We hire out lifting gear to sheet-metal workshops, keep it running ourselves and pay for its repairs.
We need a vacuum suction cup lifter that hangs from a crane hook and lets one person carry flat sheet lying level.

1. Quantity and price: 200 a year, at no more than 3,500 euros each.
2. Load: 500 kg rated. Formats run from 1,500 x 750 mm (1 mm thick and up) to 3,000 x 1,500 mm (3 mm thick and up). The operator changes format by hand, without tools.
3. Offcuts that cover only some of the cups must still be liftable, at reduced load.
4. Sheets are lightly oiled and out of flat by up to 4 mm. The shops are dusty, and roofs drip.
5. Safety to EN 13155: twice the rated load held at the lowest vacuum allowed, a warning by light and sound, 5 minutes' hold after a power cut, two deliberate actions to release, and no permanent set at twice the load.
6. Supply at the crane: 230 V single phase, 10 A. There is no compressed air.
7. Our hooks need an opening at least 65 mm wide and 110 mm high.
8. At most 1 m from the hook's seat to the sheet. Own mass at most 150 kg.
9. The operator's grip lies at least 300 mm outside the widest sheet, with the load control in reach. While the lifter hangs, the grip takes 250 N.
10. It stands by itself between jobs with the cups off the floor, and fits a van space of 2,300 x 1,800 x 1,050 mm.
11. Our fitters change wear parts with hand tools, from trade stock where possible.
12. The maker will be a general lifting-gear fabricator: cutting, forming, machining, welding and coating in house, with regular suppliers of castings, forgings, mouldings, extrusions, springs and plating.

The designer's answer:

**What 500 kg asks of each cup**

The payload weighs 4,905 N. The hook also carries the lifter, estimated at 120 kg, so the eye sees about 6.1 kN. Eight cups take 613 N each on a flat sheet. If one cup sits 4 mm off the others, its spring adds about 130 N, so a cup must work at 740 N and hold twice that.

I set the alarm at -60 kPa. A cup sealing on 180 mm then holds 25,447 mm² x 0.06 = 1,527 N. Eight hold 12.2 kN, 2.5 times the rating, and the worst cup still has about twice its load.

**Eight cups on a spine**

Four cups could give the same force with a 255 mm seal. With only two rows, a 3 m sheet either hangs free over some 1.8 m in the middle or has much longer ends. Four rows can stand about 600 mm apart and still reach 891 mm from the centre.

So one 2 m beam carries four cross arms, and each arm carries two cups. The arms slide along the beam and the cups along the arms. Motors on twelve slides would not fit the price, so each slide is a short square tube clamped by a star knob. At 5 N m an M10 knob presses with about 2.5 kN (5 / (0.2 x 0.010)). Friction of 0.15 on two faces holds 750 N, while a loaded arm on a 10° slope asks about 230 N. More knobs at the tube ends are the stops.

Closed up, the eight cups fit within 1,134 x 661 mm, inside the small format. Each cup has its own ball valve, so cups that hang over an offcut's edge are shut off.

**One eye instead of a sling**

A two-leg sling at 60° over points 1.2 m apart is already 1.04 m high. A single eye, rising through the housing over the beam's middle, keeps the hook's seat about 870 mm above a loaded sheet. Its slot is 76 x 127 mm.

The eye is 15.88 mm S355 plate. Taken as a free beam, its 28.5 mm crown sees 6,100 x 98 / 4 / 2,150 mm³ = 70 MPa. The load passes through two 9.53 mm side plates and a 12.7 mm base plate to two clamp bars under the beam. Four M12 bolts clamp these, so the beam needs no holes for them.

**The beam is also the tank**

The pump must be able to stop, and the load must survive a power cut, so there has to be stored vacuum. A separate tank adds cost, mass and joints. The beam, 82.55 mm square with 4 mm walls, holds 10.7 litres once its ends are welded shut.

With both arms of one side pushed right out, the moment at the clamp bar is 1,226 N x (741 + 541) mm = 1.57 kN m. On about 30,000 mm³ that is 52 MPa, or about 60 MPa with the arms' own weight. S235 is enough, even at twice the load. The arms are 50.8 mm square tube. A closed section also suits the twist from cups that hang 44 mm beside it.

**Stems that share the load**

Rigid stems would leave an uneven sheet hanging on a few cups. Each stem therefore slides in two bronze bushes between two springs, together about 37 N/mm. The rated load draws it 17 mm down. At 22 mm a loose sleeve inside the upper spring becomes a solid stop, so the rest of a proof load bypasses the spring. Twice the rating would draw it 2 x 613 / 37 = 33 mm, so on a stiff, uneven sheet the springs no longer share that load. The stem stands beside the arm because its 272 mm length would not fit under it.

A 28 mm ball at the foot lets each cup tilt 14° every way. The ball turns in a steel socket over an acetal seat, and the hose enters the side of that socket.

**A cup for oily and thin sheet**

The skirt is nitrile, for the oil. Behind it a ribbed aluminium plate bears on the sheet through a rubber mat. Without ribs, 1 mm sheet clamped over the plate's 135 mm opening would see 0.75 x 0.074 x 67.5² / 1² = 250 MPa at full vacuum, enough to dent soft steel. With them the widest free circle is 72 mm across, and the same sum gives about 72 MPa. Slots and grooves carry the vacuum out under the lip. Rubber, plate and mat come off with four screws.

**Vacuum, control and warning**

With no air supply, an ejector is out. A dry 180 W vane pump, 4 m³/h, starts at -68 kPa and stops at -74 kPa. A check valve holds the tank when it rests. A filter keeps shop dust out of the slide valve, and a strainer keeps the beam's rust off the check valve.

The hand slide valve joins the cups to the tank, or vents them. A sprung catch rises behind its sleeve at grip, so release takes a thumb and a pull. Relays do the logic. With a load on, the start button cannot switch the lifter off, and weak vacuum, lost mains or a weak battery bring on buzzer and red lamp. A 1.3 Ah battery feeds the 0.15 A watch circuit for about 8 hours.

**Steering from outside the sheet**

The handle is a U of 28.6 x 2.5 mm S355 tube. Its bar lies 1,105 mm from the beam's centre, and the valve sleeve is about 300 mm in front of it. With 250 N in the middle of the bar, each leg sees 125 x 970 / 1,229 mm³ = 99 MPa. With the pull at a corner, one leg sees at most twice that, still well under the yield of S355. The parking prop on the left leg adds 1.4 x 9.81 x 765 / 1,229 = 9 MPa.

**How 200 a year shapes the pieces**

Volume and price favour stock sections: tube is sawn and drilled, plate is laser-cut, covers are bent, and round parts are turned. Only the cup earns tools, at 1,600 a year: a rubber mould, a gravity die and a steel-rule die. Pump, valves, fittings, knobs, bushes and electrics are trade parts. The rest suits the maker's shops and regular suppliers.

**Hoses, assembly and service**

Cup hoses are fixed only at valve and cup, and hang with slack between the arms. The two hoses that serve the filter and the slide valve are tied along the right handle leg.

The beam is welded and leak-tested first. Then come housing, manifold, inner arms, outer arms, legs, cup units, covers and handle. Removing an end knob lets arms slide off for repair. The covers unscrew, and the pump stands on a deck with four rubber mounts.

**Check against the brief**

- Price: not costed, so the 3,500 euros stay open until a costing at 200 a year, due before release. Hand slides, stock tube and the beam as tank serve it.
- Load and formats: met by calculation; proof load to be tested. Change of format needs no tools, but the hoses must be pushed along by hand, and their slack at both ends of every slide is to be tested.
- Offcuts: met for pieces balanced under the hook and gripped evenly about it, at 62.5 kg for each cup in use.
- Oil and unevenness: met by calculation at the rated load; grip on oiled sheet to be tested.
- Dust and drips: filter fitted, covers on a foam seal; to be tested.
- EN 13155: holding force met in total, 2.5 times. The worst cup's share at twice the load, on a stiff sheet 4 mm out of flat, isn't shown: it must be worked out, and may need stops beyond 22 mm. Warning and two-action release are provided. At twice the load the eye reaches about 140 MPa and the beam 120 MPa, both well under yield; the rest of the load path is to be proof-tested. The 5-minute hold is to be tested: falling from -68 to -60 kPa admits only 10.7 x 8 / 101 = 0.85 litre of air.
- Supply: met, 230 V and about 320 W; 1.8 A, or 6 A as the pump starts, of the 10 A.
- Hook opening: met, 76 x 127 mm against 65 x 110 mm.
- Headroom: met, about 870 mm of 1 m.
- Mass: 120 kg estimated, perhaps 132 kg; to be weighed.
- Grip: met, 340 mm outside the sheet, with at most about 205 MPa in the tube from 250 N at a corner and the prop's weight; its lugs and welds are to be tested.
- Parking: met with the handle's prop pinned down, cups 31 mm clear. Van space: met, 2,035 x 1,578 x 924 mm in 2,300 x 1,800 x 1,050 mm.
- Repair: met with hand tools. The pressed-in stem bushes are driven out with a drift and drawn in with an M12 bolt and washers. At 0.045 mm of press the guide grips a bush with at most about 44 MPa, so it takes π x 22 x 17 x 44 x 0.15 = 7.8 kN, or 19 N m on the bolt. Cup rubber, mat, ball seat and springs are our own parts, not trade stock. Will you hold them as spares, or must we try a trade cup, with a new plate?

A danger, a tilt and a trade-off remain. The four legs, pinned down for parking and up for work, stand close to the beam. On them alone, about 100 N of lean on the grip rocks a parked lifter onto its front cups, where feet can be caught. So a prop of 25.4 mm square tube slides between two stop screws in a socket on the handle's left leg, and a sprung pin catches it at both ends. It must be pinned down before release: left up, it leaves the danger. To close that, a prop that drops by itself or an interlock must be designed. Its foot stops 5 mm off the floor. Of a 250 N lean it takes (250 - 100) x 975 / 770 = 190 N, and the front cups sink some 5 mm of their 31. For work it is pinned 210 mm higher, some 175 to 190 mm above the sheet and 137 mm outside the widest. The handle's weight lies on one side: by the 100 N above, the centre of mass is 130 - 100 x 975 / 1,177 = 47 mm off. The prop's 1.4 kg makes 10 mm of that and adds about 1°, so the empty lifter hangs 4 to 5° handle-down, and with a 9 kg sheet nearly as much. Light sheet is thus not yet carried level; a counterweight at the rear must be worked out. The buzzer also sounds during the first pump-down, which doubles as its test.

design.py (build123d, millimetres) builds the pieces and their assembly, and ends with product, the parts list, where each made piece names the folder of its shop programs. Its other words: bodies: what moves as one, the first standing still; joins: how the copies of a body hold; joints: a tree, each at 0 in the pose drawn; stops: copies that meet at the end of a range; springs: their two ends; cables: drawn only; order: each copy with the way it comes from, and how far; show: about six seconds of the product at work; stands: false if it is held, hung or bolted down; mounted: what a wall, door or bench holds; carries: the load of its use; yearly: how many are made in a year; spec: the ratings, loads, sizes and flows of such a product; drives: what moves each axis; tools: tool points with their payload. Part 1 of 3:

FILE: design.py
"""Eight-cup vacuum lifter for flat sheet, 500 kg, parked on its four legs and the handle's prop. X along the beam, the handle toward -Y."""
from math import acos, cos, degrees, hypot, radians, sin, sqrt, tan

from build123d import *


# Threads as (major diameter, pitch): ISO 7-1 pipe threads, taper R in parallel Rp, and the thread of 22 mm panel devices
R14, R12, PANEL = (13.157, 1.337), (20.955, 1.814), (22, 1)
R14_CORE, R12_CORE, R14_LONG, R12_LONG = 11.6, 19, 10, 13
PIPE_GAP = 2  # a taper thread wedges and seals in PTFE tape 1.5 turns past its gauge length, this far short of its hexagon

# Square tubes as (across, wall, corner radius)
BEAM, SLEEVE, ARM = (82.55, 4, 6), (95.25, 5.5, 8), (50.8, 3.175, 5)
SLIDER, MANIFOLD = (60.325, 4, 6), (31.75, 2, 3)

# Beam, which is also the vacuum reservoir of 10.7 litres
BEAM_L, BEAM_Z = 2000, 312
BEAM_TOP, BEAM_BOTTOM, BEAM_SIDE = BEAM_Z + BEAM[0] / 2, BEAM_Z - BEAM[0] / 2, BEAM[0] / 2
STOP_IN = 15  # from a tube's end to its stop knob
PLUG_T, PLUG_IN, WELD_GAP = 4.76, 32, 0.2  # end plates stand on the tube's floor behind the stop knobs
PUMP_PORT, GAUGE_PORT, SWITCH_PORT, VALVE_PORT, DRAIN_PORT = 10, 42, 76, 115, -60
SMALL_BOSS, LARGE_BOSS = (19.05, 8, 16), (28.575, 12, 24)  # (outside, height, hole in the tube)
SPIGOT = 2

# Cross arms, sliders and legs
ARM_X = (-936, -312, 340, 858)  # as set
ARM_L, SLEEVE_L, SLIDER_L = 830, 80, 65
ARM_Z = BEAM_Z - SLEEVE[0] / 2 - ARM[0] / 2
CUP_Y, LEG_Y = 358, 105  # as set
LEG_L, LEG_SOCKET_L, LEG_FOOT_HOLE, PIN_D, PIN_HOLE = 272, 60, 30, 10, 10.5
LEG_OFFSET, SOCKET_DROP = SLIDER[0], 10
STOP_SCREW, STOP_HEAD = 5, 8.5
LEG_STOP_Z = ARM_Z - SOCKET_DROP + LEG_SOCKET_L / 2 + STOP_HEAD / 2  # unpinned, a leg hangs on its socket by this screw
HOLDER_STOP_Y = 152  # a screw under each outer arm keeps the front leg in the lane between beam and manifold
KNOB_D, KNOB_H, KNOB_HUB, KNOB_LOBES = 40, 26, 18, 7
CLAMP_STUD, CLAMP_HOLE, WELD_NUT_H = 30, 12.5, 8
STOP_STUD, STOP_HOLE = 16, 8.5  # held by a lock nut inside the tube's end

# Stems, 37 N/mm: the rated load draws them 17 mm down of 22, and the weight of the landed lifter pushes them 4 mm up of 8
GUIDE_D, GUIDE_L, GUIDE_BORE = 28.575, 60, 22
STEM_OFFSET = SLIDER[0] / 2 + GUIDE_D / 2
BUSH_BORE, BUSH_L, BUSH_FLANGE, BUSH_PRESS = 16, 17, (28, 3), 0.045  # ISO 2795, in a reamed H7 bore
STEM_D, STEM_THREAD, STEM_TAP, STEM_TAP_L, STEM_DRILL_L = 15.9, 14, 10, 17, 24
STEM_FOOT_D, STEM_FOOT_L, STEM_SPIGOT = 19.05, 74, 16.8  # the foot's shoulder is the upward stop
FLOAT_DOWN, FLOAT_UP = 22, 8
STOP_SLEEVE = (19.05, 1.2, 59)  # (outside, wall, length); it stands loose on the upper bush, captive on the stem
LOCK_SCREW, LOCK_Z = 4, 9  # a set screw keeps the ball stud from working out
WASHER_T, TOP_WASHER_D, TOP_WASHER_T, TOP_WASHER_BORE = 3, 28, 3, 14.29
SPRING_PILOT = (19.4, 4)  # (diameter, length) under the top washer: it centres the spring and seats on the stem's shoulder
UPPER_SPRING = {"wire": 4.3, "outer": 28.4, "active_coils": 9, "fitted_length": STOP_SLEEVE[2] + SPRING_PILOT[1] + FLOAT_DOWN, "free_length": 93.5}
LOWER_SPRING = {"wire": 3.2, "outer": 27, "active_coils": 8.5, "fitted_length": STEM_FOOT_L - WASHER_T + FLOAT_UP, "free_length": 102}
# With both springs free, 4.5 mm of thread stands over the top washer: the high nut starts by hand and draws the washer down to the
# shoulder, while a tommy bar in the ball stud holds the stem. The dome nut locks it.
NUT_H, DOME_GRIP = 21, 15
STEM_THREAD_L = SPRING_PILOT[1] + TOP_WASHER_T + NUT_H + DOME_GRIP
GUIDE_BOTTOM, GUIDE_TOP = ARM_Z - GUIDE_L / 2 - BUSH_FLANGE[1], ARM_Z + GUIDE_L / 2 + BUSH_FLANGE[1]
STEM_Z = GUIDE_BOTTOM - LOWER_SPRING["fitted_length"] - WASHER_T
NUT_Z = GUIDE_TOP + UPPER_SPRING["fitted_length"] + TOP_WASHER_T
STEM_L = round(NUT_Z + NUT_H + DOME_GRIP - STEM_Z)

# Swivel, from the ball's centre
BALL_D, BALL_FLAT, NECK_D, NECK_ANGLE = 28, 13, 14, 50
COLLAR_D, COLLAR_Z, COLLAR_TOP, STUD_L, TOMMY_D = 20, 23, 33, 14, 6
BALL_Z = STEM_Z - COLLAR_TOP
BALL_ROOM, MOUTH_D = 28.2, 21.5
SOCKET_D, SOCKET_H, SOCKET_BOSS, SOCKET_UNDER, SOCKET_OVER = 68, 18, 38, 19, 14
TILT = 14  # where the neck meets the socket's mouth
TWIST = 30  # the ball has no stop about the stem: only the pull of its hose limits the turn
SEAT_D, SEAT_H = 27.8, 9
CUP_SCREW_R, CUP_TAP_L, CUP_DRILL_L, AIR_R, AIR_D, PORT_DEPTH, PORT_TAP_L = 25, 11, 14, 23, 7, 13, 10.5

# Cups, from the lip. Each seals on 180 mm: eight hold 13.8 kN when the pump restarts at -68 kPa, and 12.2 kN, 2.5 times the rated load,
# at the alarm's -60 kPa
CUP_D, CUP_H, CUP_WALL, CUP_SQUEEZE, LIP_T, LIP_W = 200, 42, 6, 1, 2.5, 3
CUP_STEP, CUP_SHOULDER, CUP_CROWN = (83, 16), (80, 28), 38  # (radius, height)
CUP_HEEL, CUP_STRETCH = (77, 11), 1.6  # the skirt is moulded 2 % under the plate, and is stretched over its rim
MAT_D, MAT_BORE, MAT_T = 145, 70, 4  # the plate's rim and ribs bear on the sheet through a rubber mat, at 0.5 MPa
MAT_SLOT_W, MAT_SLOT_FROM, MAT_SLOTS = 5, 58, 6  # slots in the mat and grooves in the heel lead the vacuum under the lip
CUP_SEALED, GROOVE_W, GROOVE_DEPTH, GROOVE_COUNT = 180, 3, 1.5, 12
PLATE_FOOT, PLATE_RIM, RIM_W, PLATE_CROWN, PLATE_T = (74.5, 14), (74, 23), 7, 37, 6
PLATE_PAD, PLATE_HOLE, POST_D, RIB_T, RIB_FROM, RIB_COUNT = CUP_H - CUP_WALL, 6.6, 12, 4, 36, 6
DRAFT, CAST_R = 3, 1.5
CUP_Z = BALL_Z - SOCKET_UNDER + CUP_SQUEEZE - CUP_H

# Manifold and its brackets
MANIFOLD_L, MANIFOLD_Y, CAP_T = 1490, -160, 3.04
MANIFOLD_Z = BEAM_BOTTOM + MANIFOLD[0] / 2
VALVE_FIRST, VALVE_PITCH = 430, 100
VALVE_X = sorted(s * (VALVE_FIRST + k * VALVE_PITCH) for s in (-1, 1) for k in range(4))
VALVE_Z = BEAM_BOTTOM + MANIFOLD[0] + SMALL_BOSS[1] + PIPE_GAP
VALVE_H, VALVE_BALL = 64, 19
SENSE_PORT, MANIFOLD_DRAIN = -160, 70
BRACKET_X, BRACKET_W, BRACKET_T, BRACKET_END = 256, 31, 12.7, 12
U_ROD, U_PLAY, U_TAIL, U_HOLE = 6, 0.5, 23, 7

# Housing frame
BASE_L, BASE_W, BASE_T = 400, 196, 12.7
SADDLE_X, SADDLE_Y, SADDLE_BOLT_L, SADDLE_HOLE, SADDLE_WASHER_T = 150, 48, 130, 13.2, 2.5  # 25 N m clamps the beam and spares its walls
BAR_L, BAR_W, BAR_T = 132, 40, 15.88
SIDE_T, INSIDE, SIDE_Y, SIDE_KNEE, SIDE_TOP, SLOPE = 9.53, 176.5, 140, 697, 766, 50
OUTSIDE, SIDE_Z = INSIDE + SIDE_T, BEAM_TOP + BASE_T
EYE_T, EYE_TOP, EYE_R, EYE_FLANK, EYE_FILLET, EYE_BOTTOM = 15.88, 924, 56, 24, 25, 700
EYE_SLOT_W, EYE_SLOT_L, EYE_SLOT_Z = 76, 127, 832
EYE_FOOT, EAR_X, EAR_W, EAR_BOTTOM = 126, 100, 30, 622  # two ears under the eye carry the rail
# The eye's ends and the side plates' feet are tenons, plug-welded in their slots and ground flush
TENON_W, TENON_PLAY, EYE_TENON_Z, FOOT_TENON_Y, FOOT_TENON_L = 36, 0.4, 726, 60, 10
VENT_Z, VENT, GRILLE, GRILLE_T, GRILLE_SCREW = 494, 116, 140, 1.52, 63
DUCT = (101.6, 1.6, 69)  # (outside, wall, length): the motor's fan draws outside air through it, and drives the warm air out on the right
GRILLE_SLOT, GRILLE_SLOT_L, GRILLE_PITCH, GRILLE_ROWS = 3.5, 52, 9, 12
INLET_Z, PANEL_HOLE = 640, 22.5  # inlet on the left
KEYWAY = (3.2, 13)  # (width, from the centre), IEC 60947-5-1

# Covers and panel
COVER_T, COVER_R, COVER_IN, COVER_GAP, COVER_BOTTOM, COVER_HOLE = 1.9, 2.5, 4, 1, 398, 6.2
ROOF, FACE = SIDE_TOP - COVER_IN, SIDE_Y - COVER_IN
KNEE = SIDE_KNEE - 2
COVER_W = 2 * (INSIDE - COVER_GAP)
SCREW_X, ROOF_SCREW_Y, FACE_SCREW_Z, LOW_SCREW_Z, EARTH_X = INSIDE - 16, 35, 511, 452, -65
# A frame, seal-welded from below to the eye and the side plates, laps under all joints of the covers and carries their seal
FRAME_T, FRAME_R, FRAME_LEG, FRAME_BAR, FRAME_CORNER, FRAME_BOTTOM = 3.04, 3.2, 26, 60, 6, 442
SEAL_T, SEAL_SQUEEZED = 3, 2
FRAME_IN = COVER_T + SEAL_SQUEEZED
LAMP_X, LAMP_Z, DISPLAY, GAUGE_Z, GAUGE_CASE = 90, 633, 31, 521, 52

# Pump deck and electrics
DECK_T, DECK_R, DECK_Z, DECK_W, DECK_FLANGE = 3.04, 3.2, 415, 265, 24
DECK_PLAY = 0.5  # a side: the tray slides in between the welded and coated side plates, and its screws draw the flanges home
DECK_SCREW_Y, DECK_SCREW_Z, DECK_SCREW_HOLE, CLINCH_HOLE = 112, 430, 6.6, 8.7
PUMP_Y, PUMP_FEET, MOUNT_H, PUMP_FOOT_T, PUMP_AXIS = 5, (100, 124), 15, 5, 64
PUMP_Z, MOUNT_STUD = DECK_Z + MOUNT_H, 15
PUMP_SHAFT, FAN_X, FAN_D, FAN_L = (14, 215), -108, 86, 22
PUMP_INLET = (85, PUMP_Y + 68, PUMP_Z + PUMP_AXIS)
PUMP_OUTLET = (PUMP_INLET[0], PUMP_Y, PUMP_Z)  # it exhausts through the deck, into the open under the housing
GROMMET_HOLE, GROMMET_BORE = 22, 16
GROMMETS = [(-150, 114), (45, 114), (-70, -114), PUMP_OUTLET[:2]]
BUZZER_AT, TEE_AT, TEE_DROP, TEE_REACH, TEE_TOP = (-25, -108), (-118, -112), 22, 20, 12
BATTERY, BATTERY_AT, FUSE_Z = (97, 43, 52), (75, -100), 500
BATTERY_TAB = (38, 15)
STRAP_T, STRAP_R, STRAP_W, STRAP_FOOT, STRAP_SCREW, EAR_L = 1.52, 1.6, 20, 22, 64, 14
RAIL_Y, RAIL_Z, RAIL_L, LUG_REACH = EYE_T / 2, 640, 296, 17
MODULES = {"Earth terminal": (-132, 20, 50, 45), "Hold relay": (-106, 16, 80, 70), "Alarm relay": (-84, 16, 80, 70), "Terminal block": (-33, 72, 50, 45),
           "Contactor": (24, 27, 80, 66), "Power supply": (66, 40, 90, 100), "Breaker": (120, 36, 85, 72)}  # (x, width, height, depth)

# Handle, filter and slide valve
HANDLE_D, HANDLE_WALL, HANDLE_R, HANDLE_Z, HANDLE_START, HANDLE_END = 28.575, 2.5, 80, 505, -84, -1105
LUG_T, LUG_W, LUG_H, LUG_Y, LUG_BOLT = 7.94, 50, 112, -110, 40
HANDLE_X = OUTSIDE + LUG_T + HANDLE_D / 2
# A prop on the handle's left leg takes a lean on the grip to the floor; without it 100 N rocks the parked lifter onto its front cups
PROP, PROP_SOCKET = (25.4, 3.175, 4), (31.75, 2.5, 3)  # square tubes
PROP_L, PROP_Y, PROP_GAP, PROP_LIFT = 546, -900, 5, 210  # gap: from its foot to the floor, so that the four legs bear first
LATCH_D, LATCH_L, LATCH_STROKE = 20, 24, 10  # its sprung pin stays in the latch's bore when it is pulled clear of the prop
TAB_Y, TAB_T, TAB_W, VALVE_AXIS_X = -742, 6.35, 42, 92
FILTER_D, FILTER_L, FILTER_NECK, FILTER_PORT, FILTER_TURN = 92, 101, 3, (58, 26), -20  # port: (radius, from the outlet)
SPOOL_HEX, SPOOL_L, SLEEVE_VALVE, VALVE_STROKE, VALVE_NUT_H = 12, 88, (38, 42), 12, 5
SPOOL_NIPPLE = TAB_T + VALVE_NUT_H + R12_LONG  # a lock nut holds it in the bracket, and its taper end seals in the filter
CATCH_W, CATCH_T, CATCH_L, CATCH_PIVOT, CATCH_SWING = 6, 4, 14.5, (9.6, 69), 13  # pivot: (off the axis, along it); under the sleeve
ELBOW_UP, ELBOW_OUT, CHECK_L, STRAINER_L, TAIL_L, PUSH_IN_L = 20, 28, 44, 37, 27, 18
HOSE_D, HOSE_ANGLES = 14, (0, -38)
HOSE_OFFSET = HANDLE_D / 2 + HOSE_D / 2 + 0.3
TIE_T, TIE_W = 1.2, 4.8
TWIN_TIES, SINGLE_TIES = [-165 - 96 * k for k in range(5)], [(-645, 0), (-800, -100)]  # y, and (y, angle round the leg)
OUTLET_TURN = -11  # the slide valve's elbow points under the handle
CROSSING_X, CROSSING_Z, CROSSING_TIE_Y = 528, 378, -30  # where the hoses of the rear cups pass over the beam

X, Y, Z = Vector(1, 0, 0), Vector(0, 1, 0), Vector(0, 0, 1)
UP = (Align.CENTER, Align.CENTER, Align.MIN)
DOWN = (Align.CENTER, Align.CENTER, Align.MAX)


def tube_section(size):
    across, wall, radius = size
    with BuildSketch() as section:
        RectangleRounded(across, across, radius)
        RectangleRounded(across - 2 * wall, across - 2 * wall, radius - wall, mode=Mode.SUBTRACT)
    return section.sketch


def half_section(points):
    """(radius, height) corners of a piece that is round about Z."""
    with BuildSketch(Plane.XZ) as section:
        with BuildLine():
            Polyline(*points, close=True)
        make_face()
    return section.sketch


def hexagon(flats, z=0):
    with BuildSketch(Plane.XY.offset(z)) as section:
        RegularPolygon(flats / 2, 6, major_radius=False)
    return section.sketch


def folded(plane, corners, thickness, radius):
    """The section of a bent sheet, from the corners of its middle line."""
    with BuildSketch(plane) as section:
        with BuildLine():
            FilletPolyline(*corners, radius=radius + thickness / 2)
        trace(line_width=thickness)
    return section.sketch


def wall_hole(at, way, d, wall):
    """A drilled hole through one wall, from its outer face inward."""
    return Solid.make_cylinder(d / 2, wall + 0.5, Plane(origin=at, z_dir=way))


def facing(at, way, x=None):
    """The place that puts a piece's origin at a point and its Z along a direction."""
    return Location(Plane(origin=at, z_dir=way, x_dir=x))


# ---------------------------------------------------------------- beam and manifold

BEAM_STOPS = [(s * (BEAM_L / 2 - STOP_IN), 0, BEAM_SIDE) for s in (-1, 1)]
BEAM_PORTS = [((PUMP_PORT, BEAM_SIDE, 0), -Y, LARGE_BOSS), ((VALVE_PORT, BEAM_SIDE, 0), -Y, LARGE_BOSS),
              ((GAUGE_PORT, BEAM_SIDE, 0), -Y, SMALL_BOSS), ((SWITCH_PORT, BEAM_SIDE, 0), -Y, SMALL_BOSS),
              ((DRAIN_PORT, 0, -BEAM_SIDE), Z, SMALL_BOSS)]
MANIFOLD_PORTS = [*(((x, 0, MANIFOLD[0] / 2), -Z) for x in (*VALVE_X, 0)), ((SENSE_PORT, MANIFOLD[0] / 2, 0), -Y),
                  ((MANIFOLD_DRAIN, 0, -MANIFOLD[0] / 2), Z)]


def make_beam():
    with BuildPart() as beam:
        extrude(Plane.YZ * tube_section(BEAM), BEAM_L / 2, both=True)
        add([wall_hole(at, -Z, STOP_HOLE, BEAM[1]) for at in BEAM_STOPS], mode=Mode.SUBTRACT)
        add([wall_hole(at, way, boss[2], BEAM[1]) for at, way, boss in BEAM_PORTS], mode=Mode.SUBTRACT)
    return beam.part


def make_beam_end_plate():
    with BuildPart() as plate:
        with BuildSketch():
            across = BEAM[0] - 2 * (BEAM[1] + WELD_GAP)
            RectangleRounded(across, across, BEAM[2] - BEAM[1])
        extrude(amount=PLUG_T)
    return plate.part


def port_boss(size, thread):
    outside, height, hole = size
    bore, rim, spigot = thread[0] / 2, outside / 2, hole / 2 - 0.1
    with BuildPart() as boss:
        revolve(half_section([(bore, -SPIGOT), (spigot - 0.3, -SPIGOT), (spigot, 0.3 - SPIGOT), (spigot, 0), (rim, 0),
                              (rim, height - 0.5), (rim - 0.5, height), (bore, height)]), Axis.Z)
    return boss.part


def make_small_boss():
    return port_boss(SMALL_BOSS, R14)


def make_large_boss():
    return port_boss(LARGE_BOSS, R12)


def make_manifold():
    with BuildPart() as manifold:
        extrude(Plane.YZ * tube_section(MANIFOLD), MANIFOLD_L / 2, both=True)
        add([wall_hole(at, way, SMALL_BOSS[2], MANIFOLD[1]) for at, way in MANIFOLD_PORTS], mode=Mode.SUBTRACT)
    return manifold.part


def make_manifold_cap():
    with BuildPart() as cap:
        with BuildSketch():
            RectangleRounded(MANIFOLD[0] - 1, MANIFOLD[0] - 1, MANIFOLD[2])
        extrude(amount=CAP_T)
    return cap.part


def u_span(tube):
    return tube[0] + U_ROD + 2 * U_PLAY


U_LEGS = [y + s * u_span(tube) / 2 for y, tube in ((0, BEAM), (MANIFOLD_Y, MANIFOLD)) for s in (-1, 1)]


def make_manifold_bracket():
    with BuildPart() as bracket:
        with BuildSketch():
            with Locations((0, (max(U_LEGS) + min(U_LEGS)) / 2)):
                RectangleRounded(BRACKET_W, max(U_LEGS) - min(U_LEGS) + 2 * BRACKET_END, 4)
            with Locations(*((0, y) for y in U_LEGS)):
                Circle(U_HOLE / 2, mode=Mode.SUBTRACT)
        extrude(amount=BRACKET_T)
    return bracket.part


# ---------------------------------------------------------------- arms, sliders and legs

ARM_STOPS = [(0, s * (ARM_L / 2 - STOP_IN), ARM[0] / 2) for s in (-1, 1)]
HOLDER_STOPS = [(0, s * HOLDER_STOP_Y, -ARM[0] / 2) for s in (-1, 1)]
LEG_STOP = (0, ARM[0] / 2, LEG_STOP_Z)


def make_beam_sleeve():
    with BuildPart() as sleeve:
        extrude(Plane.YZ * tube_section(SLEEVE), SLEEVE_L / 2, both=True)
        add(wall_hole((0, 0, SLEEVE[0] / 2), -Z, CLAMP_HOLE, SLEEVE[1]), mode=Mode.SUBTRACT)
    return sleeve.part


def make_cross_arm():
    with BuildPart() as arm:
        extrude(Plane.XZ * tube_section(ARM), ARM_L / 2, both=True)
        add([wall_hole(at, -Z, STOP_HOLE, ARM[1]) for at in ARM_STOPS], mode=Mode.SUBTRACT)
        add([wall_hole(at, Z, STOP_SCREW, ARM[1]) for at in HOLDER_STOPS], mode=Mode.SUBTRACT)
    return arm.part


def make_slider():
    with BuildPart() as slider:
        extrude(Plane.XZ * tube_section(SLIDER), SLIDER_L / 2, both=True)
        add(wall_hole((-SLIDER[0] / 2, 0, 0), X, CLAMP_HOLE, SLIDER[1]), mode=Mode.SUBTRACT)
    return slider.part


def make_leg_socket():
    with BuildPart() as socket:
        extrude(tube_section(SLIDER), LEG_SOCKET_L / 2, both=True)
        with BuildSketch(Plane.XZ):
            with Locations((0, SOCKET_DROP)):
                Circle(PIN_HOLE / 2)
        extrude(amount=SLIDER[0], both=True, mode=Mode.SUBTRACT)
    return socket.part


def make_leg():
    """The upper hole parks the lifter, the lower one holds the leg raised for work."""
    with BuildPart() as leg:
        extrude(tube_section(ARM), LEG_L)
        with BuildSketch(Plane.XZ):
            with Locations((0, LEG_FOOT_HOLE), (0, ARM_Z)):
                Circle(PIN_HOLE / 2)
        extrude(amount=ARM[0], both=True, mode=Mode.SUBTRACT)
        add(wall_hole(LEG_STOP, -Y, STOP_SCREW, ARM[1]), mode=Mode.SUBTRACT)
    return leg.part


# ---------------------------------------------------------------- stems and cups

def make_stem_guide():
    with BuildPart() as guide:
        Cylinder(GUIDE_D / 2, GUIDE_L)
        Hole(GUIDE_BORE / 2)
        chamfer(guide.edges().filter_by(GeomType.CIRCLE), 0.5)
    return guide.part


def make_stem():
    shoulder, rod, thread = STEM_L - STEM_THREAD_L, STEM_D / 2, STEM_THREAD / 2
    spigot, foot = STEM_SPIGOT / 2, STEM_FOOT_D / 2
    with BuildPart() as stem:
        revolve(half_section([(STEM_TAP / 2, 0), (spigot - 0.3, 0), (spigot, 0.3), (spigot, WASHER_T), (foot, WASHER_T), (foot, STEM_FOOT_L), (rod, STEM_FOOT_L),
                              (rod, shoulder), (thread, shoulder), (thread, STEM_L - 1.5),
                              (thread - 1.5, STEM_L), (0, STEM_L), (0, STEM_DRILL_L + 2.55), (4.25, STEM_DRILL_L), (4.25, STEM_TAP_L),
                              (STEM_TAP / 2, STEM_TAP_L)]), Axis.Z)
        add(wall_hole((foot, 0, LOCK_Z), -X, LOCK_SCREW, foot - 2), mode=Mode.SUBTRACT)
    return stem.part


def make_top_washer():
    """From the face that the spring bears on."""
    bore, pilot, foot, rim = TOP_WASHER_BORE / 2, SPRING_PILOT[0] / 2, -SPRING_PILOT[1], TOP_WASHER_D / 2
    with BuildPart() as washer:
        revolve(half_section([(bore, foot), (pilot - 0.5, foot), (pilot, foot + 0.5), (pilot, 0), (rim, 0), (rim, TOP_WASHER_T), (bore, TOP_WASHER_T)]), Axis.Z)
    return washer.part


def make_stop_sleeve():
    outside, wall, length = STOP_SLEEVE
    with BuildPart() as sleeve:
        Cylinder(outside / 2, length, align=UP)
        Hole(outside / 2 - wall)
    return sleeve.part


def coil(size):
    with BuildPart() as spring:
        Cylinder(size["outer"] / 2, size["fitted_length"], align=UP)
        Hole(size["outer"] / 2 - size["wire"])
    return spring.part


def make_upper_spring():
    return coil(UPPER_SPRING)


def make_lower_spring():
    return coil(LOWER_SPRING)


BALL_FOOT = (sqrt((BALL_D / 2) ** 2 - BALL_FLAT ** 2), -BALL_FLAT)
BALL_EDGE = (BALL_D / 2 * cos(radians(NECK_ANGLE)), BALL_D / 2 * sin(radians(NECK_ANGLE)))
NECK_FROM = BALL_EDGE[1] + (BALL_EDGE[0] - NECK_D / 2) / tan(radians(NECK_ANGLE))
NECK_TO = COLLAR_Z - (COLLAR_D - NECK_D) / 2
TOMMY_Z = (COLLAR_Z + COLLAR_TOP) / 2
RELIEF = (3.9, 2.5)  # (radius, width) of the thread's undercut


def make_ball_stud():
    thread, tip = STEM_TAP / 2, COLLAR_TOP + STUD_L
    with BuildPart() as stud:
        with BuildSketch(Plane.XZ):
            with BuildLine():
                ThreePointArc(BALL_FOOT, (BALL_D / 2, 0), BALL_EDGE)
                Polyline(BALL_EDGE, (NECK_D / 2, NECK_FROM), (NECK_D / 2, NECK_TO), (COLLAR_D / 2, COLLAR_Z), (COLLAR_D / 2, COLLAR_TOP),
                         (RELIEF[0], COLLAR_TOP), (RELIEF[0], COLLAR_TOP + RELIEF[1]), (thread, COLLAR_TOP + RELIEF[1]),
                         (thread, tip - 1), (thread - 1, tip), (0, tip), (0, -BALL_FLAT), BALL_FOOT)
            make_face()
        revolve(axis=Axis.Z)
        with BuildSketch(Plane.XZ):  # for a tommy bar
            with Locations((0, TOMMY_Z)):
                Circle(TOMMY_D / 2)
        extrude(amount=COLLAR_D, both=True, mode=Mode.SUBTRACT)
    return stud.part


CUP_SCREWS = [(CUP_SCREW_R * cos(radians(a)), CUP_SCREW_R * sin(radians(a))) for a in range(45, 360, 90)]
AIR_HOLES = [(AIR_R * cos(radians(a)), AIR_R * sin(radians(a))) for a in range(0, 360, 90)]  # one meets the socket's, however rubber and plate are turned
MOUTH_Z = sqrt((BALL_ROOM / 2) ** 2 - (MOUTH_D / 2) ** 2)
FLANGE_TOP, PORT_Z = SOCKET_H - SOCKET_UNDER, SOCKET_H / 2 - SOCKET_UNDER


def drilled(at, way, d, depth, thread=0, thread_depth=0):
    """A blind hole with the point of a 118 degree drill, and its thread."""
    mouth = [(thread / 2, 0), (thread / 2, thread_depth), (d / 2, thread_depth)] if thread else [(d / 2, 0)]
    profile = half_section([(0, 0), *mouth, (d / 2, depth), (0, depth + 0.3 * d)])
    return Solid.revolve(profile.face(), 360, Axis.Z).moved(facing(at, way))


def make_swivel_socket():
    """Hangs the cup on the ball; the hose port passes beside the ball's room."""
    rim, boss, room = SOCKET_D / 2, SOCKET_BOSS / 2, BALL_ROOM / 2
    with BuildPart() as socket:
        with BuildSketch(Plane.XZ):
            with BuildLine():
                Polyline((room, 0), (room, 0.5 - SOCKET_UNDER), (room + 0.5, -SOCKET_UNDER), (rim - 0.5, -SOCKET_UNDER), (rim, 0.5 - SOCKET_UNDER),
                         (rim, FLANGE_TOP - 1.5), (rim - 1.5, FLANGE_TOP), (boss, FLANGE_TOP), (boss, SOCKET_OVER - 2), (boss - 2, SOCKET_OVER),
                         (MOUTH_D / 2, SOCKET_OVER), (MOUTH_D / 2, MOUTH_Z))
                RadiusArc((MOUTH_D / 2, MOUTH_Z), (room, 0), room)
            make_face()
        revolve(axis=Axis.Z)
        add([drilled((x, y, -SOCKET_UNDER), Z, 5, CUP_DRILL_L, 6, CUP_TAP_L) for x, y in CUP_SCREWS], mode=Mode.SUBTRACT)
        add(drilled((rim, 0, PORT_Z), -X, R14_CORE, PORT_DEPTH, R14[0], PORT_TAP_L), mode=Mode.SUBTRACT)
        add(drilled((AIR_R, 0, -SOCKET_UNDER), Z, AIR_D, SOCKET_H / 2), mode=Mode.SUBTRACT)
    return socket.part


SEAT_Z = CUP_SQUEEZE - SOCKET_UNDER
SEAT_HOLE = 14
SEAT_CONE = 40  # degrees from the axis at which the ball bears


def seat_radius(height):
    """Of the cone that lies 0.1 off the ball, at a height over the seat's foot."""
    return (BALL_ROOM / 2 + (SEAT_Z + height) * cos(radians(SEAT_CONE))) / sin(radians(SEAT_CONE))


SEAT_FOOT = (SEAT_HOLE / 2 * sin(radians(SEAT_CONE)) - BALL_ROOM / 2) / cos(radians(SEAT_CONE)) - SEAT_Z


def make_ball_seat():
    with BuildPart() as seat:
        revolve(half_section([(SEAT_HOLE / 2, 0), (SEAT_D / 2, 0), (SEAT_D / 2, SEAT_H - 0.5), (SEAT_D / 2 - 0.5, SEAT_H),
                              (seat_radius(SEAT_H), SEAT_H), (SEAT_HOLE / 2, SEAT_FOOT)]), Axis.Z)
    return seat.part


def plate_skin():
    """The cup plate's outside, solid; four posts pass through the rubber and set its squeeze."""
    with BuildPart() as skin:
        revolve(half_section([(0, PLATE_FOOT[1]), PLATE_FOOT, PLATE_RIM, (PLATE_CROWN, PLATE_PAD), (0, PLATE_PAD)]), Axis.Z)
        with Locations(*((x, y, PLATE_PAD) for x, y in CUP_SCREWS)):
            Cylinder(POST_D / 2, CUP_WALL - CUP_SQUEEZE, align=UP)
        fillet([e for e in skin.edges().filter_by(GeomType.CIRCLE) if abs(e.radius - POST_D / 2) < 0.01 and e.center().Z < PLATE_PAD + 1], CAST_R)
    return skin.part


def cup_plate_casting():
    """A dish, whose ribs back the mat and keep thin sheet from being drawn in."""
    foot, under = PLATE_FOOT[1], PLATE_PAD - PLATE_T
    with BuildPart() as hollow:
        with BuildSketch(Plane.XZ) as section:
            Polygon((0, foot), (PLATE_FOOT[0] - RIM_W, foot), (PLATE_FOOT[0] - RIM_W - 1, PLATE_RIM[1] - 4), (PLATE_CROWN - 1, under), (0, under), align=None)
            fillet([v for v in section.vertices() if v.X > 1 and v.Y > foot + 1], 2 * CAST_R)
        revolve(axis=Axis.Z)
        with BuildSketch(Plane.XY.offset(foot)):
            with PolarLocations((RIB_FROM + CUP_D / 2) / 2, RIB_COUNT, start_angle=30):
                SlotOverall(CUP_D / 2 - RIB_FROM, RIB_T)
        extrude(amount=PLATE_PAD - foot, taper=-DRAFT, mode=Mode.SUBTRACT)
        fillet([e for e in hollow.edges(Select.NEW) if e.bounding_box().max.Z > foot + 0.2], CAST_R)
    with BuildPart() as plate:
        add(plate_skin())
        add(hollow.part, mode=Mode.SUBTRACT)
    return plate.part


def make_cup_plate():
    with BuildPart() as plate:
        add(cup_plate_casting())
        with BuildSketch():
            with Locations(*CUP_SCREWS, *AIR_HOLES):
                Circle(PLATE_HOLE / 2)
        extrude(amount=CUP_H, mode=Mode.SUBTRACT)
    return plate.part


def cup_skin():
    """The cup's outside, solid."""
    with BuildPart() as skin:
        with BuildSketch(Plane.XZ) as section:
            Polygon((0, 0), (CUP_D / 2, 0), (CUP_D / 2 - 0.2, LIP_T), CUP_STEP, CUP_SHOULDER, (CUP_CROWN, CUP_H), (0, CUP_H), align=None)
            fillet([v for v in section.vertices() if abs(v.X - CUP_SHOULDER[0]) < 0.01], 4)
            fillet([v for v in section.vertices() if abs(v.X - CUP_STEP[0]) < 0.01], 2)
        revolve(axis=Axis.Z)
    return skin.part


def make_cup_rubber():
    with BuildPart() as cup:
        add(cup_skin())
        lip, heel = Vector(CUP_D / 2 - LIP_W, 0), Vector(CUP_HEEL)
        skirt = [(PLATE_FOOT[0] - CUP_STRETCH, heel.Y), (PLATE_RIM[0] - CUP_STRETCH, PLATE_RIM[1] + 0.5)]
        revolve(half_section([(0, 0), (lip.X, 0), CUP_HEEL, *skirt, (PLATE_CROWN, PLATE_PAD), (0, PLATE_PAD)]), Axis.Z, mode=Mode.SUBTRACT)
        run_out, floor = heel.Y * (lip.X - CUP_SEALED / 2) / (lip.X - heel.X), heel.Y + GROOVE_DEPTH
        groove = half_section([(MAT_SLOT_FROM, 0), (CUP_SEALED / 2, 0), (CUP_SEALED / 2, run_out + GROOVE_DEPTH), (heel.X, floor), (MAT_SLOT_FROM, floor)])
        extrude([face.rotate(Axis.Z, 360 * k / GROOVE_COUNT) for k in range(GROOVE_COUNT) for face in groove.faces()], GROOVE_W / 2, both=True, mode=Mode.SUBTRACT)
        with BuildSketch(Plane.XY.offset(PLATE_PAD)):
            with Locations(*CUP_SCREWS):
                Circle(POST_D / 2 - 0.3)  # seals round the posts
            with Locations(*AIR_HOLES):
                Circle(AIR_D / 2 + 0.5)
        extrude(amount=CUP_WALL, mode=Mode.SUBTRACT)
    return cup.part


def make_cup_mat():
    with BuildPart() as mat:
        with BuildSketch():
            Circle(MAT_D / 2)
            Circle(MAT_BORE / 2, mode=Mode.SUBTRACT)
            with PolarLocations(MAT_D / 2, MAT_SLOTS):
                SlotCenterToCenter(MAT_D - 2 * MAT_SLOT_FROM, MAT_SLOT_W, mode=Mode.SUBTRACT)
        extrude(amount=MAT_T)
    return mat.part


# ---------------------------------------------------------------- housing

SADDLE_BOLTS = [(sx * SADDLE_X, sy * SADDLE_Y) for sx in (-1, 1) for sy in (-1, 1)]
GRILLE_SCREWS = [(sx * GRILLE_SCREW, sy * GRILLE_SCREW) for sx in (-1, 1) for sy in (-1, 1)]
SIDE_TAPS = {4: [(u, VENT_Z + v) for u, v in GRILLE_SCREWS], 8: [(LUG_Y, HANDLE_Z + s * LUG_BOLT) for s in (-1, 1)]}
DECK_SCREWS = [(s * DECK_SCREW_Y, DECK_SCREW_Z) for s in (-1, 1)]
FRAME_EARTH = (-130, 722)
EYE_TAPS = [(-EAR_X, RAIL_Z), (EAR_X, RAIL_Z), FRAME_EARTH]


def make_base_plate():
    with BuildPart() as plate:
        with BuildSketch():
            RectangleRounded(BASE_L, BASE_W, 6)
            with Locations(*SADDLE_BOLTS):
                Circle(SADDLE_HOLE / 2, mode=Mode.SUBTRACT)
            with GridLocations(INSIDE + OUTSIDE, 2 * FOOT_TENON_Y, 2, 2):
                Rectangle(SIDE_T + TENON_PLAY, TENON_W + TENON_PLAY, mode=Mode.SUBTRACT)
        extrude(amount=BASE_T)
    return plate.part


def make_clamp_bar():
    with BuildPart() as bar:
        with BuildSketch():
            RectangleRounded(BAR_W, BAR_L, 5)
            with Locations((0, -SADDLE_Y), (0, SADDLE_Y)):
                Circle(SADDLE_HOLE / 2, mode=Mode.SUBTRACT)
        extrude(amount=BAR_T)
    return bar.part


def make_side_plate():
    """Lies flat: its x is the lifter's y, its y the height over the floor."""
    top = SIDE_Y - (SIDE_TOP - SIDE_KNEE) / tan(radians(SLOPE))
    half = [(SIDE_Y, SIDE_Z), (SIDE_Y, SIDE_KNEE), (top, SIDE_TOP)]
    with BuildPart() as plate:
        with BuildSketch() as outline:
            Polygon(*half, *((-u, v) for u, v in reversed(half)), align=None)
            fillet(outline.vertices(), 5)
            with Locations(*((s * FOOT_TENON_Y, SIDE_Z) for s in (-1, 1))):
                Rectangle(TENON_W, 2 * FOOT_TENON_L)
            with Locations((0, EYE_TENON_Z)):
                Rectangle(EYE_T + TENON_PLAY, TENON_W + TENON_PLAY, mode=Mode.SUBTRACT)
            with Locations(*DECK_SCREWS):
                Circle(DECK_SCREW_HOLE / 2, mode=Mode.SUBTRACT)
            with Locations((0, VENT_Z)):
                RectangleRounded(VENT, VENT, 14, mode=Mode.SUBTRACT)
            with Locations((0, INLET_Z)):
                Circle(PANEL_HOLE / 2, mode=Mode.SUBTRACT)
                Rectangle(KEYWAY[1], KEYWAY[0], align=(Align.MIN, Align.CENTER), mode=Mode.SUBTRACT)
            for thread, spots in SIDE_TAPS.items():
                with Locations(*spots):
                    Circle(thread / 2, mode=Mode.SUBTRACT)
        extrude(amount=SIDE_T)
    return plate.part


def make_lifting_eye():
    """Lies flat, its y the height over the floor. Under the covers it spans the side plates."""
    flank = radians(EYE_FLANK)
    crown = (EYE_R * cos(flank), EYE_TOP - EYE_R + EYE_R * sin(flank))
    root = (crown[0] + (crown[1] - ROOF) * tan(flank), ROOF)
    shoulder = ROOF - FRAME_IN - FRAME_T
    half = [crown, root, (EYE_FOOT, ROOF), (EYE_FOOT, shoulder), (INSIDE, shoulder), (INSIDE, EYE_BOTTOM)]
    with BuildPart() as eye:
        with BuildSketch() as outline:
            with BuildLine():
                Polyline(*half, *((-u, v) for u, v in reversed(half)))
                ThreePointArc((-crown[0], crown[1]), (0, EYE_TOP), crown)
            make_face()
            fillet([v for v in outline.vertices() if abs(abs(v.X) - root[0]) < 0.01], EYE_FILLET)
            with Locations((0, EYE_TENON_Z)):
                Rectangle(2 * OUTSIDE, TENON_W)
            with Locations(*((s * EAR_X, (EAR_BOTTOM + EYE_TENON_Z) / 2) for s in (-1, 1))):
                RectangleRounded(EAR_W, EYE_TENON_Z - EAR_BOTTOM, 8)
            fillet([v for v in outline.vertices() if abs(v.Y - EYE_BOTTOM) < 0.01 and abs(v.X) < INSIDE - 1], 8)
            with Locations((0, EYE_SLOT_Z)):
                SlotOverall(EYE_SLOT_L, EYE_SLOT_W, rotation=90, mode=Mode.SUBTRACT)
            with Locations(*EYE_TAPS):
                Circle(2.5, mode=Mode.SUBTRACT)
        extrude(amount=EYE_T, dir=Z)
    return eye.part


def make_air_duct():
    outside, wall, length = DUCT
    with BuildPart() as duct:
        Cylinder(outside / 2, length, align=UP)
        Hole(outside / 2 - wall)
    return duct.part


def make_vent_grille():
    with BuildPart() as grille:
        with BuildSketch():
            RectangleRounded(GRILLE, GRILLE, 5)
            with GridLocations(GRILLE_SLOT_L + 5, GRILLE_PITCH, 2, GRILLE_ROWS):
                SlotOverall(GRILLE_SLOT_L, GRILLE_SLOT, mode=Mode.SUBTRACT)
            with Locations(*GRILLE_SCREWS):
                Circle(2.25, mode=Mode.SUBTRACT)
        extrude(amount=GRILLE_T)
    return grille.part


def roof_line(inset, bottom):
    """(y, z) corners up the front face and its slope, so far under the covers' outside."""
    face, roof, knee = inset - FACE, ROOF - inset, KNEE - (inset - COVER_T / 2) * tan(radians(90 - SLOPE) / 2)
    return [(face, bottom), (face, knee), (face + (roof - knee) / tan(radians(SLOPE)), roof)]


def over_the_roof(inset):
    front = roof_line(inset, FRAME_BOTTOM)
    return [*front, *((-y, z) for y, z in reversed(front))]


COVER_LINE = [*roof_line(COVER_T / 2, COVER_BOTTOM), (-COVER_GAP / 2, ROOF - COVER_T / 2)]
COVER_NOTCH = (2 * (EYE_FOOT + COVER_GAP), EYE_T + 2 * COVER_GAP)
FRAME_LINE, FRAME_W = over_the_roof(FRAME_IN + FRAME_T / 2), 2 * (INSIDE - WELD_GAP)
FRAME_SLOT = (2 * EYE_FOOT + TENON_PLAY, EYE_T + TENON_PLAY)
FACE_SCREWS = [(s * SCREW_X, z) for z in (FACE_SCREW_Z, LOW_SCREW_Z) for s in (-1, 1)]
COVER_SCREWS = [*((Vector(sx * SCREW_X, sy * ROOF_SCREW_Y, ROOF), Z) for sy in (-1, 1) for sx in (-1, 1)),
                *((Vector(x, sy * FACE, z), sy * Y) for sy in (-1, 1) for x, z in FACE_SCREWS)]  # (where, outward)
FACE_HOLES = [*((x, z, COVER_HOLE) for x, z in FACE_SCREWS), (EARTH_X, FACE_SCREW_Z, 5)]  # (x, z, diameter)
PANEL_HOLES = [(-LAMP_X, LAMP_Z, PANEL_HOLE), (LAMP_X, LAMP_Z, PANEL_HOLE), (0, GAUGE_Z, GAUGE_CASE + 0.5), (EARTH_X, FACE_SCREW_Z, 5.5)]
DISPLAY_HOLE = DISPLAY + 0.5


def cover_ledge(inset, thickness, radius, hole):
    """A bar round the eye's foot, and four legs that run down beside the side plates."""
    with BuildPart() as ledge:
        extrude(folded(Plane.YZ, over_the_roof(inset + thickness / 2), thickness, radius), FRAME_W / 2, both=True)
        with BuildSketch():
            with Locations(*((0, s * (FRAME_BAR / 2 + SIDE_Y)) for s in (-1, 1))):
                RectangleRounded(FRAME_W - 2 * FRAME_LEG, 2 * SIDE_Y, FRAME_CORNER)
            Rectangle(*FRAME_SLOT)
        extrude(amount=SIDE_TOP, mode=Mode.SUBTRACT)
        add([wall_hole(at - way * inset, -way, hole, thickness) for at, way in COVER_SCREWS], mode=Mode.SUBTRACT)
    return ledge.part


def make_cover_frame():
    return cover_ledge(FRAME_IN, FRAME_T, FRAME_R, 5)


def make_cover_seal():
    return cover_ledge(FRAME_IN - SEAL_T, SEAL_T, FRAME_R + FRAME_T, COVER_HOLE)


def make_rear_cover():
    with BuildPart() as cover:
        extrude(folded(Plane.YZ, COVER_LINE, COVER_T, COVER_R), COVER_W / 2, both=True)
        with Locations((0, 0, ROOF)):
            Box(*COVER_NOTCH, 3 * COVER_T, mode=Mode.SUBTRACT)
        add([wall_hole((x, -FACE, z), Y, d, COVER_T) for x, z, d in FACE_HOLES], mode=Mode.SUBTRACT)
        add([wall_hole((s * SCREW_X, -ROOF_SCREW_Y, ROOF), -Z, COVER_HOLE, COVER_T) for s in (-1, 1)], mode=Mode.SUBTRACT)
    return cover.part


def make_front_cover():
    with BuildPart() as cover:
        add(make_rear_cover())
        add([wall_hole((x, -FACE, z), Y, d, COVER_T) for x, z, d in PANEL_HOLES], mode=Mode.SUBTRACT)
        with Locations((0, -FACE, LAMP_Z)):
            Box(DISPLAY_HOLE, 3 * COVER_T, DISPLAY_HOLE, mode=Mode.SUBTRACT)
    return cover.part


PUMP_MOUNTS = [(sx * PUMP_FEET[0] / 2, PUMP_Y + sy * PUMP_FEET[1] / 2) for sx in (-1, 1) for sy in (-1, 1)]
STRAP_SCREWS = [(BATTERY_AT[0] + s * STRAP_SCREW, BATTERY_AT[1]) for s in (-1, 1)]
DECK_EARTH = (-140, 75)
DECK_HOLES = [*((*p, 6.6) for p in PUMP_MOUNTS), *((*p, GROMMET_HOLE) for p in GROMMETS), *((*p, 5.5) for p in (*STRAP_SCREWS, DECK_EARTH)),
              *((*p, PANEL_HOLE) for p in (BUZZER_AT, TEE_AT))]
DECK_SIDE = INSIDE - DECK_PLAY - DECK_T / 2
DECK_LINE = [(s * DECK_SIDE, z) for s, z in ((-1, DECK_Z + DECK_FLANGE), (-1, DECK_Z - DECK_T / 2), (1, DECK_Z - DECK_T / 2), (1, DECK_Z + DECK_FLANGE))]
DECK_NUTS = [(Vector(s * (DECK_SIDE - DECK_T / 2), y, z), -s * X) for s in (-1, 1) for y, z in DECK_SCREWS]  # (where, inward)


def make_deck():
    """A tray, screwed to the side plates by its two flanges."""
    with BuildPart() as deck:
        extrude(folded(Plane.XZ, DECK_LINE, DECK_T, DECK_R), DECK_W / 2, both=True)
        add([wall_hole((x, y, DECK_Z), -Z, d, DECK_T) for x, y, d in DECK_HOLES], mode=Mode.SUBTRACT)
        add([wall_hole(at, -way, CLINCH_HOLE, DECK_T) for at, way in DECK_NUTS], mode=Mode.SUBTRACT)
    return deck.part


STRAP_SIDE = BATTERY[0] / 2 + 1.7 + STRAP_T / 2
STRAP_HALF = [(STRAP_SIDE + STRAP_FOOT, STRAP_T / 2), (STRAP_SIDE, STRAP_T / 2), (STRAP_SIDE, BATTERY[2] + STRAP_T / 2)]
STRAP_LINE = [*((-x, z) for x, z in STRAP_HALF), *reversed(STRAP_HALF)]
EAR_SIDE = BATTERY[1] / 2 + 1.7 + STRAP_T / 2
EAR_LINE = [(s * EAR_SIDE, BATTERY[2] + STRAP_T / 2 - drop) for s, drop in ((-1, EAR_L), (-1, 0), (1, 0), (1, EAR_L))]


def make_battery_strap():
    with BuildPart() as strap:
        extrude(folded(Plane.XZ, STRAP_LINE, STRAP_T, STRAP_R), STRAP_W / 2, both=True)
        extrude(folded(Plane.YZ, EAR_LINE, STRAP_T, STRAP_R), STRAP_W / 2, both=True)
        add([wall_hole((s * STRAP_SCREW, 0, 0), Z, 5.5, STRAP_T) for s in (-1, 1)], mode=Mode.SUBTRACT)
    return strap.part


# ---------------------------------------------------------------- handle

def make_handle():
    with BuildPart() as handle:
        with BuildLine() as line:
            FilletPolyline((-HANDLE_X, HANDLE_START), (-HANDLE_X, HANDLE_END), (HANDLE_X, HANDLE_END), (HANDLE_X, HANDLE_START), radius=HANDLE_R)
        with BuildSketch(Plane(origin=(-HANDLE_X, HANDLE_START, 0), z_dir=-Y)):
            Circle(HANDLE_D / 2)
            Circle(HANDLE_D / 2 - HANDLE_WALL, mode=Mode.SUBTRACT)
        sweep(path=line.wire())
    return handle.part


def make_handle_lug():
    with BuildPart() as lug:
        with BuildSketch():
            RectangleRounded(LUG_W, LUG_H, 12)
            with Locations((0, -LUG_BOLT), (0, LUG_BOLT)):
                Circle(4.5, mode=Mode.SUBTRACT)
        extrude(amount=LUG_T)
    return lug.part


def make_valve_bracket():
    span = HANDLE_X - VALVE_AXIS_X
    with BuildPart() as bracket:
        with BuildSketch():
            with Locations((span / 2, 0)):
                SlotCenterToCenter(span, TAB_W)
            Circle(R12[0] / 2 + 0.3, mode=Mode.SUBTRACT)
            with Locations((span, 0)):
                Circle(HANDLE_D / 2 + WELD_GAP, mode=Mode.SUBTRACT)
        extrude(amount=TAB_T)
    return bracket.part


PROP_PIN_Z = HANDLE_Z - PROP_GAP
# Screws above and below the socket stop the prop where its pin finds a hole, and keep it in
PROP_STOPS = [(PROP[0] / 2, 0, z) for z in (PROP_PIN_Z + (LEG_SOCKET_L + STOP_HEAD) / 2, PROP_PIN_Z - PROP_LIFT - (LEG_SOCKET_L + STOP_HEAD) / 2)]


def make_prop_socket():
    with BuildPart() as socket:
        extrude(tube_section(PROP_SOCKET), LEG_SOCKET_L / 2, both=True)
        with BuildSketch(Plane.XZ):
            Circle(PIN_HOLE / 2)
        extrude(amount=PROP_SOCKET[0], mode=Mode.SUBTRACT)
    return socket.part


def make_handle_prop():
    """The upper hole is for parking, the lower one for work."""
    with BuildPart() as prop:
        extrude(tube_section(PROP), PROP_L)
        with BuildSketch(Plane.XZ):
            with Locations((0, PROP_PIN_Z), (0, PROP_PIN_Z - PROP_LIFT)):
                Circle(PIN_HOLE / 2)
        extrude(amount=PROP[0], mode=Mode.SUBTRACT)
        add([wall_hole(at, -X, STOP_SCREW, PROP[1]) for at in PROP_STOPS], mode=Mode.SUBTRACT)
    return prop.part


# ---------------------------------------------------------------- bought parts

def ring(bore, outside, height):
    with BuildPart() as part:
        Cylinder(outside / 2, height, align=UP)
        Hole(bore / 2)
    return part.part


def nut(thread, flats, height):
    with BuildPart() as part:
        extrude(hexagon(flats), height)
        Hole(thread / 2)
    return part.part


def hex_bolt(thread, length, flats, head):
    with BuildPart() as part:
        extrude(hexagon(flats), head)
        Cylinder(thread / 2, length, align=DOWN)
    return part.part


def socket_screw(thread, length, head_d, head, key, domed=False):
    with BuildPart() as part:
        Cone(head_d / 2, key * 0.65, head, align=UP) if domed else Cylinder(head_d / 2, head, align=UP)
        Cylinder(thread / 2, length, align=DOWN)
        extrude(hexagon(key, head / 2), head, mode=Mode.SUBTRACT)
    return part.part


def make_dome_nut():
    with BuildPart() as part:
        extrude(hexagon(21), 11.2)
        Cylinder(10, 18, align=UP)
        with Locations((0, 0, 18)):
            Sphere(10)
        Cylinder(STEM_THREAD / 2, 16.8, align=UP, mode=Mode.SUBTRACT)
    return part.part


def nylon_nut(thread, flats, steel, height):
    with BuildPart() as part:
        extrude(hexagon(flats), steel)
        Cylinder(0.47 * flats, height, align=UP)
        Hole(thread / 2)
    return part.part


def make_weld_nut():
    """DIN 929; its collar centres it in the clamp's hole."""
    with BuildPart() as part:
        extrude(hexagon(17), WELD_NUT_H)
        Cylinder(CLAMP_HOLE / 2 - 0.1, 1.15, align=DOWN)
        Hole(5)
    return part.part


def make_clinch_stud():
    """Its head is pressed flush into the rear cover"""
    with BuildPart() as part:
        Cylinder(2.5, 12, align=UP)
    return part.part


def make_clinch_nut():
    with BuildPart() as part:
        Cylinder(5.5, 4, align=UP)
        Cylinder(CLINCH_HOLE / 2, 0.9, align=DOWN)
        Hole(3)
    return part.part


def make_handle_cap():
    with BuildPart() as cap:
        Cylinder(HANDLE_D / 2, CAP_T, align=UP)
        chamfer(cap.edges().sort_by(Axis.Z)[-1], 1)
        Cylinder(HANDLE_D / 2 - HANDLE_WALL + 0.02, 12, align=DOWN)
        Cylinder(HANDLE_D / 2 - HANDLE_WALL - 2, 12, align=DOWN, mode=Mode.SUBTRACT)
    return cap.part


def make_prop_cap():
    plug = PROP[0] - 2 * PROP[1] + 0.04
    with BuildPart() as cap:
        with BuildSketch():
            RectangleRounded(PROP[0], PROP[0], PROP[2])
        extrude(amount=CAP_T)
        chamfer(cap.edges().group_by(Axis.Z)[-1], 1)
        with BuildSketch():
            RectangleRounded(plug, plug, PROP[2] - PROP[1])
        extrude(amount=-8)
    return cap.part


def make_set_screw():
    with BuildPart() as part:
        Cylinder(LOCK_SCREW / 2, LOCK_SCREW, align=DOWN)
        extrude(hexagon(2, -1.5), 1.5, mode=Mode.SUBTRACT)
    return part.part

def star_knob(thread, stud):
    """DIN 6336."""
    with BuildPart() as knob:
        with BuildSketch(Plane.XY.offset(KNOB_H / 2)) as star:
            Circle(KNOB_D / 2)
            with PolarLocations(KNOB_D / 2 + 3.5, KNOB_LOBES):
                Circle(7, mode=Mode.SUBTRACT)
            fillet(star.vertices(), 2.5)
        extrude(amount=KNOB_H / 2)
        revolve(half_section([(0, KNOB_H / 2), (KNOB_HUB / 2 + 3, KNOB_H / 2), (KNOB_D / 2 + 0.5, KNOB_H / 2 + 4), (KNOB_D / 2 + 0.5, KNOB_H - 4),
                              (KNOB_HUB / 2 + 4, KNOB_H), (0, KNOB_H)]), Axis.Z, mode=Mode.INTERSECT)
        Cylinder(KNOB_HUB / 2, KNOB_H / 2, align=UP)
        Cylinder(thread / 2, stud, align=DOWN)
    return knob.part


def make_guide_bush():
    with BuildPart() as bush:
        Cylinder(BUSH_FLANGE[0] / 2, BUSH_FLANGE[1], align=UP)
        Cylinder((GUIDE_BORE + BUSH_PRESS) / 2, BUSH_L, align=DOWN)
        Hole(BUSH_BORE / 2)
    return bush.part


PIN_GRIP = 70
PIN_L, PIN_OUT = PIN_GRIP + 10, 85


def make_prop_pin():
    """From the latch's foot; a spring inside the latch drives it home."""
    with BuildPart() as pin:
        revolve(half_section([(0, -LATCH_STROKE), (PIN_D / 2 - 1, -LATCH_STROKE), (PIN_D / 2, 1 - LATCH_STROKE), (PIN_D / 2, LATCH_L), (11, LATCH_L),
                              (11, LATCH_L + 12), (0, LATCH_L + 12)]), Axis.Z)
    return pin.part


def make_leg_pin():
    with BuildPart() as pin:
        revolve(half_section([(0, -PIN_L), (PIN_D / 2 - 1, -PIN_L), (PIN_D / 2, 1 - PIN_L), (PIN_D / 2, 0), (7, 0), (7, 2), (5, 4), (5, 8), (8, 10), (8, 12),
                              (3, 12), (3, 14), (0, 14)]), Axis.Z)
    return pin.part


def u_bolt(tube):
    """From the underside of the tube that it holds."""
    half, top, tip = u_span(tube) / 2, tube[0] + U_ROD / 2, -U_TAIL
    with BuildPart() as bolt:
        with BuildLine() as line:
            FilletPolyline((0, -half, tip), (0, -half, top), (0, half, top), (0, half, tip), radius=tube[2] + U_ROD / 2)
        with BuildSketch(Plane(origin=(0, -half, tip))):
            Circle(U_ROD / 2)
        sweep(path=line.wire())
    return bolt.part


def hose_tail(thread, length, flats):
    with BuildPart() as tail:
        extrude(hexagon(flats), 7)
        Cylinder(HOSE_D / 2 + 1.2, TAIL_L, align=UP)
        Cylinder(thread[0] / 2, length, align=DOWN)
        Hole(4.25)
    return tail.part


def make_tube_connector():
    with BuildPart() as connector:
        extrude(hexagon(14), 10)
        Cylinder(6, PUSH_IN_L, align=UP)
        Cylinder(R14[0] / 2, R14_LONG, align=DOWN)
        Hole(2)
    return connector.part


def make_elbow():
    with BuildPart() as elbow:
        Cylinder(R12[0] / 2, R12_LONG, align=DOWN)
        Cylinder(11.5, ELBOW_UP, align=UP)
        with Locations((0, 0, ELBOW_UP)):
            Box(26, 26, 26)
        with BuildSketch(Plane.YZ.offset(13)):
            with Locations((0, ELBOW_UP)):
                RegularPolygon(12.5, 6, major_radius=False)
        extrude(amount=ELBOW_OUT - 13)
        add([wall_hole((0, 0, -R12_LONG), Z, 13, R12_LONG + ELBOW_UP + 6), wall_hole((ELBOW_OUT, 0, ELBOW_UP), -X, 12, ELBOW_OUT),
             wall_hole((ELBOW_OUT, 0, ELBOW_UP), -X, R12[0], R12_LONG + 1)], mode=Mode.SUBTRACT)
    return elbow.part


def make_check_valve():
    with BuildPart() as valve:
        extrude(hexagon(25), 10)
        Cylinder(14.5, CHECK_L - 14, align=UP)
        extrude(hexagon(25, CHECK_L - 14), 14)
        Cylinder(R12[0] / 2, R12_LONG, align=DOWN)
        Hole(6.5)
        add(wall_hole((0, 0, CHECK_L), -Z, R12[0], R12_LONG + 1), mode=Mode.SUBTRACT)
    return valve.part


def make_strainer():
    """Keeps the reservoir's rust and scale off the check valve's seat and the pump's vanes."""
    with BuildPart() as strainer:
        extrude(hexagon(27), STRAINER_L)
        Cylinder(R12[0] / 2, R12_LONG, align=DOWN)
        Hole(6.5)
        add(wall_hole((0, 0, STRAINER_L), -Z, R12[0], R12_LONG + 1), mode=Mode.SUBTRACT)
    return strainer.part


def make_silencer():
    with BuildPart() as silencer:
        Cylinder(R14[0] / 2, R14_LONG, align=DOWN)
        Cylinder(GROMMET_BORE / 2 - 1, 22, align=UP)
        extrude(hexagon(17, 22), 6)
        Hole(4.25)
        revolve(half_section([(0, 28), (8, 28), (6.5, 46), (0, 46)]), Axis.Z)
    return silencer.part


def make_sense_tee():
    """Hangs in the deck: the tubes plug in below, and the hold switch screws in above."""
    with BuildPart() as tee:
        Cylinder(PANEL[0] / 2, TEE_TOP, align=UP)
        extrude(hexagon(26, -6), 6)
        Cylinder(7, TEE_DROP, align=DOWN)
        add(wall_hole((-TEE_REACH, 0, -TEE_DROP), X, 12, 2 * TEE_REACH - 0.5))
        add([wall_hole((-TEE_REACH, 0, -TEE_DROP), X, 4, 2 * TEE_REACH), wall_hole((0, 0, -TEE_DROP), Z, 4, TEE_DROP + TEE_TOP),
             wall_hole((0, 0, TEE_TOP), -Z, R14[0], R14_LONG + 1)], mode=Mode.SUBTRACT)
    return tee.part


def make_ball_valve():
    with BuildPart() as valve:
        extrude(hexagon(19), 9)
        revolve(half_section([(0, -R14_LONG), (R14[0] / 2, -R14_LONG), (R14[0] / 2, 0), (9, 0), (9, 9), (12, 12), (12, 26), (9, 29), (9, 40),
                              (HOSE_D / 2 + 1.2, 41), (HOSE_D / 2 + 1.2, VALVE_H), (0, VALVE_H)]), Axis.Z)
        extrude(hexagon(19, 30), 8)
        add(wall_hole((-8, 0, VALVE_BALL), -X, 13, 9.5))
        Hole(4.25)
        add([wall_hole((-18, 0, VALVE_BALL), X, 7.1, 9.5), wall_hole((-13.05, 0, VALVE_BALL), X, 9.6, 2.1)], mode=Mode.SUBTRACT)
    return valve.part


def make_valve_lever():
    """Across the hose it shuts, along the hose it opens."""
    with BuildPart() as lever:
        with BuildSketch(Plane.YZ.offset(-22)):
            with Locations((-21, VALVE_BALL)):
                SlotCenterToCenter(42, 12)
        extrude(amount=3.5)
        add([wall_hole((-25, 0, VALVE_BALL), X, 9, 3), wall_hole((-22, 0, VALVE_BALL), X, 7, 13), wall_hole((-13, 0, VALVE_BALL), X, 9.5, 2)])
    return lever.part
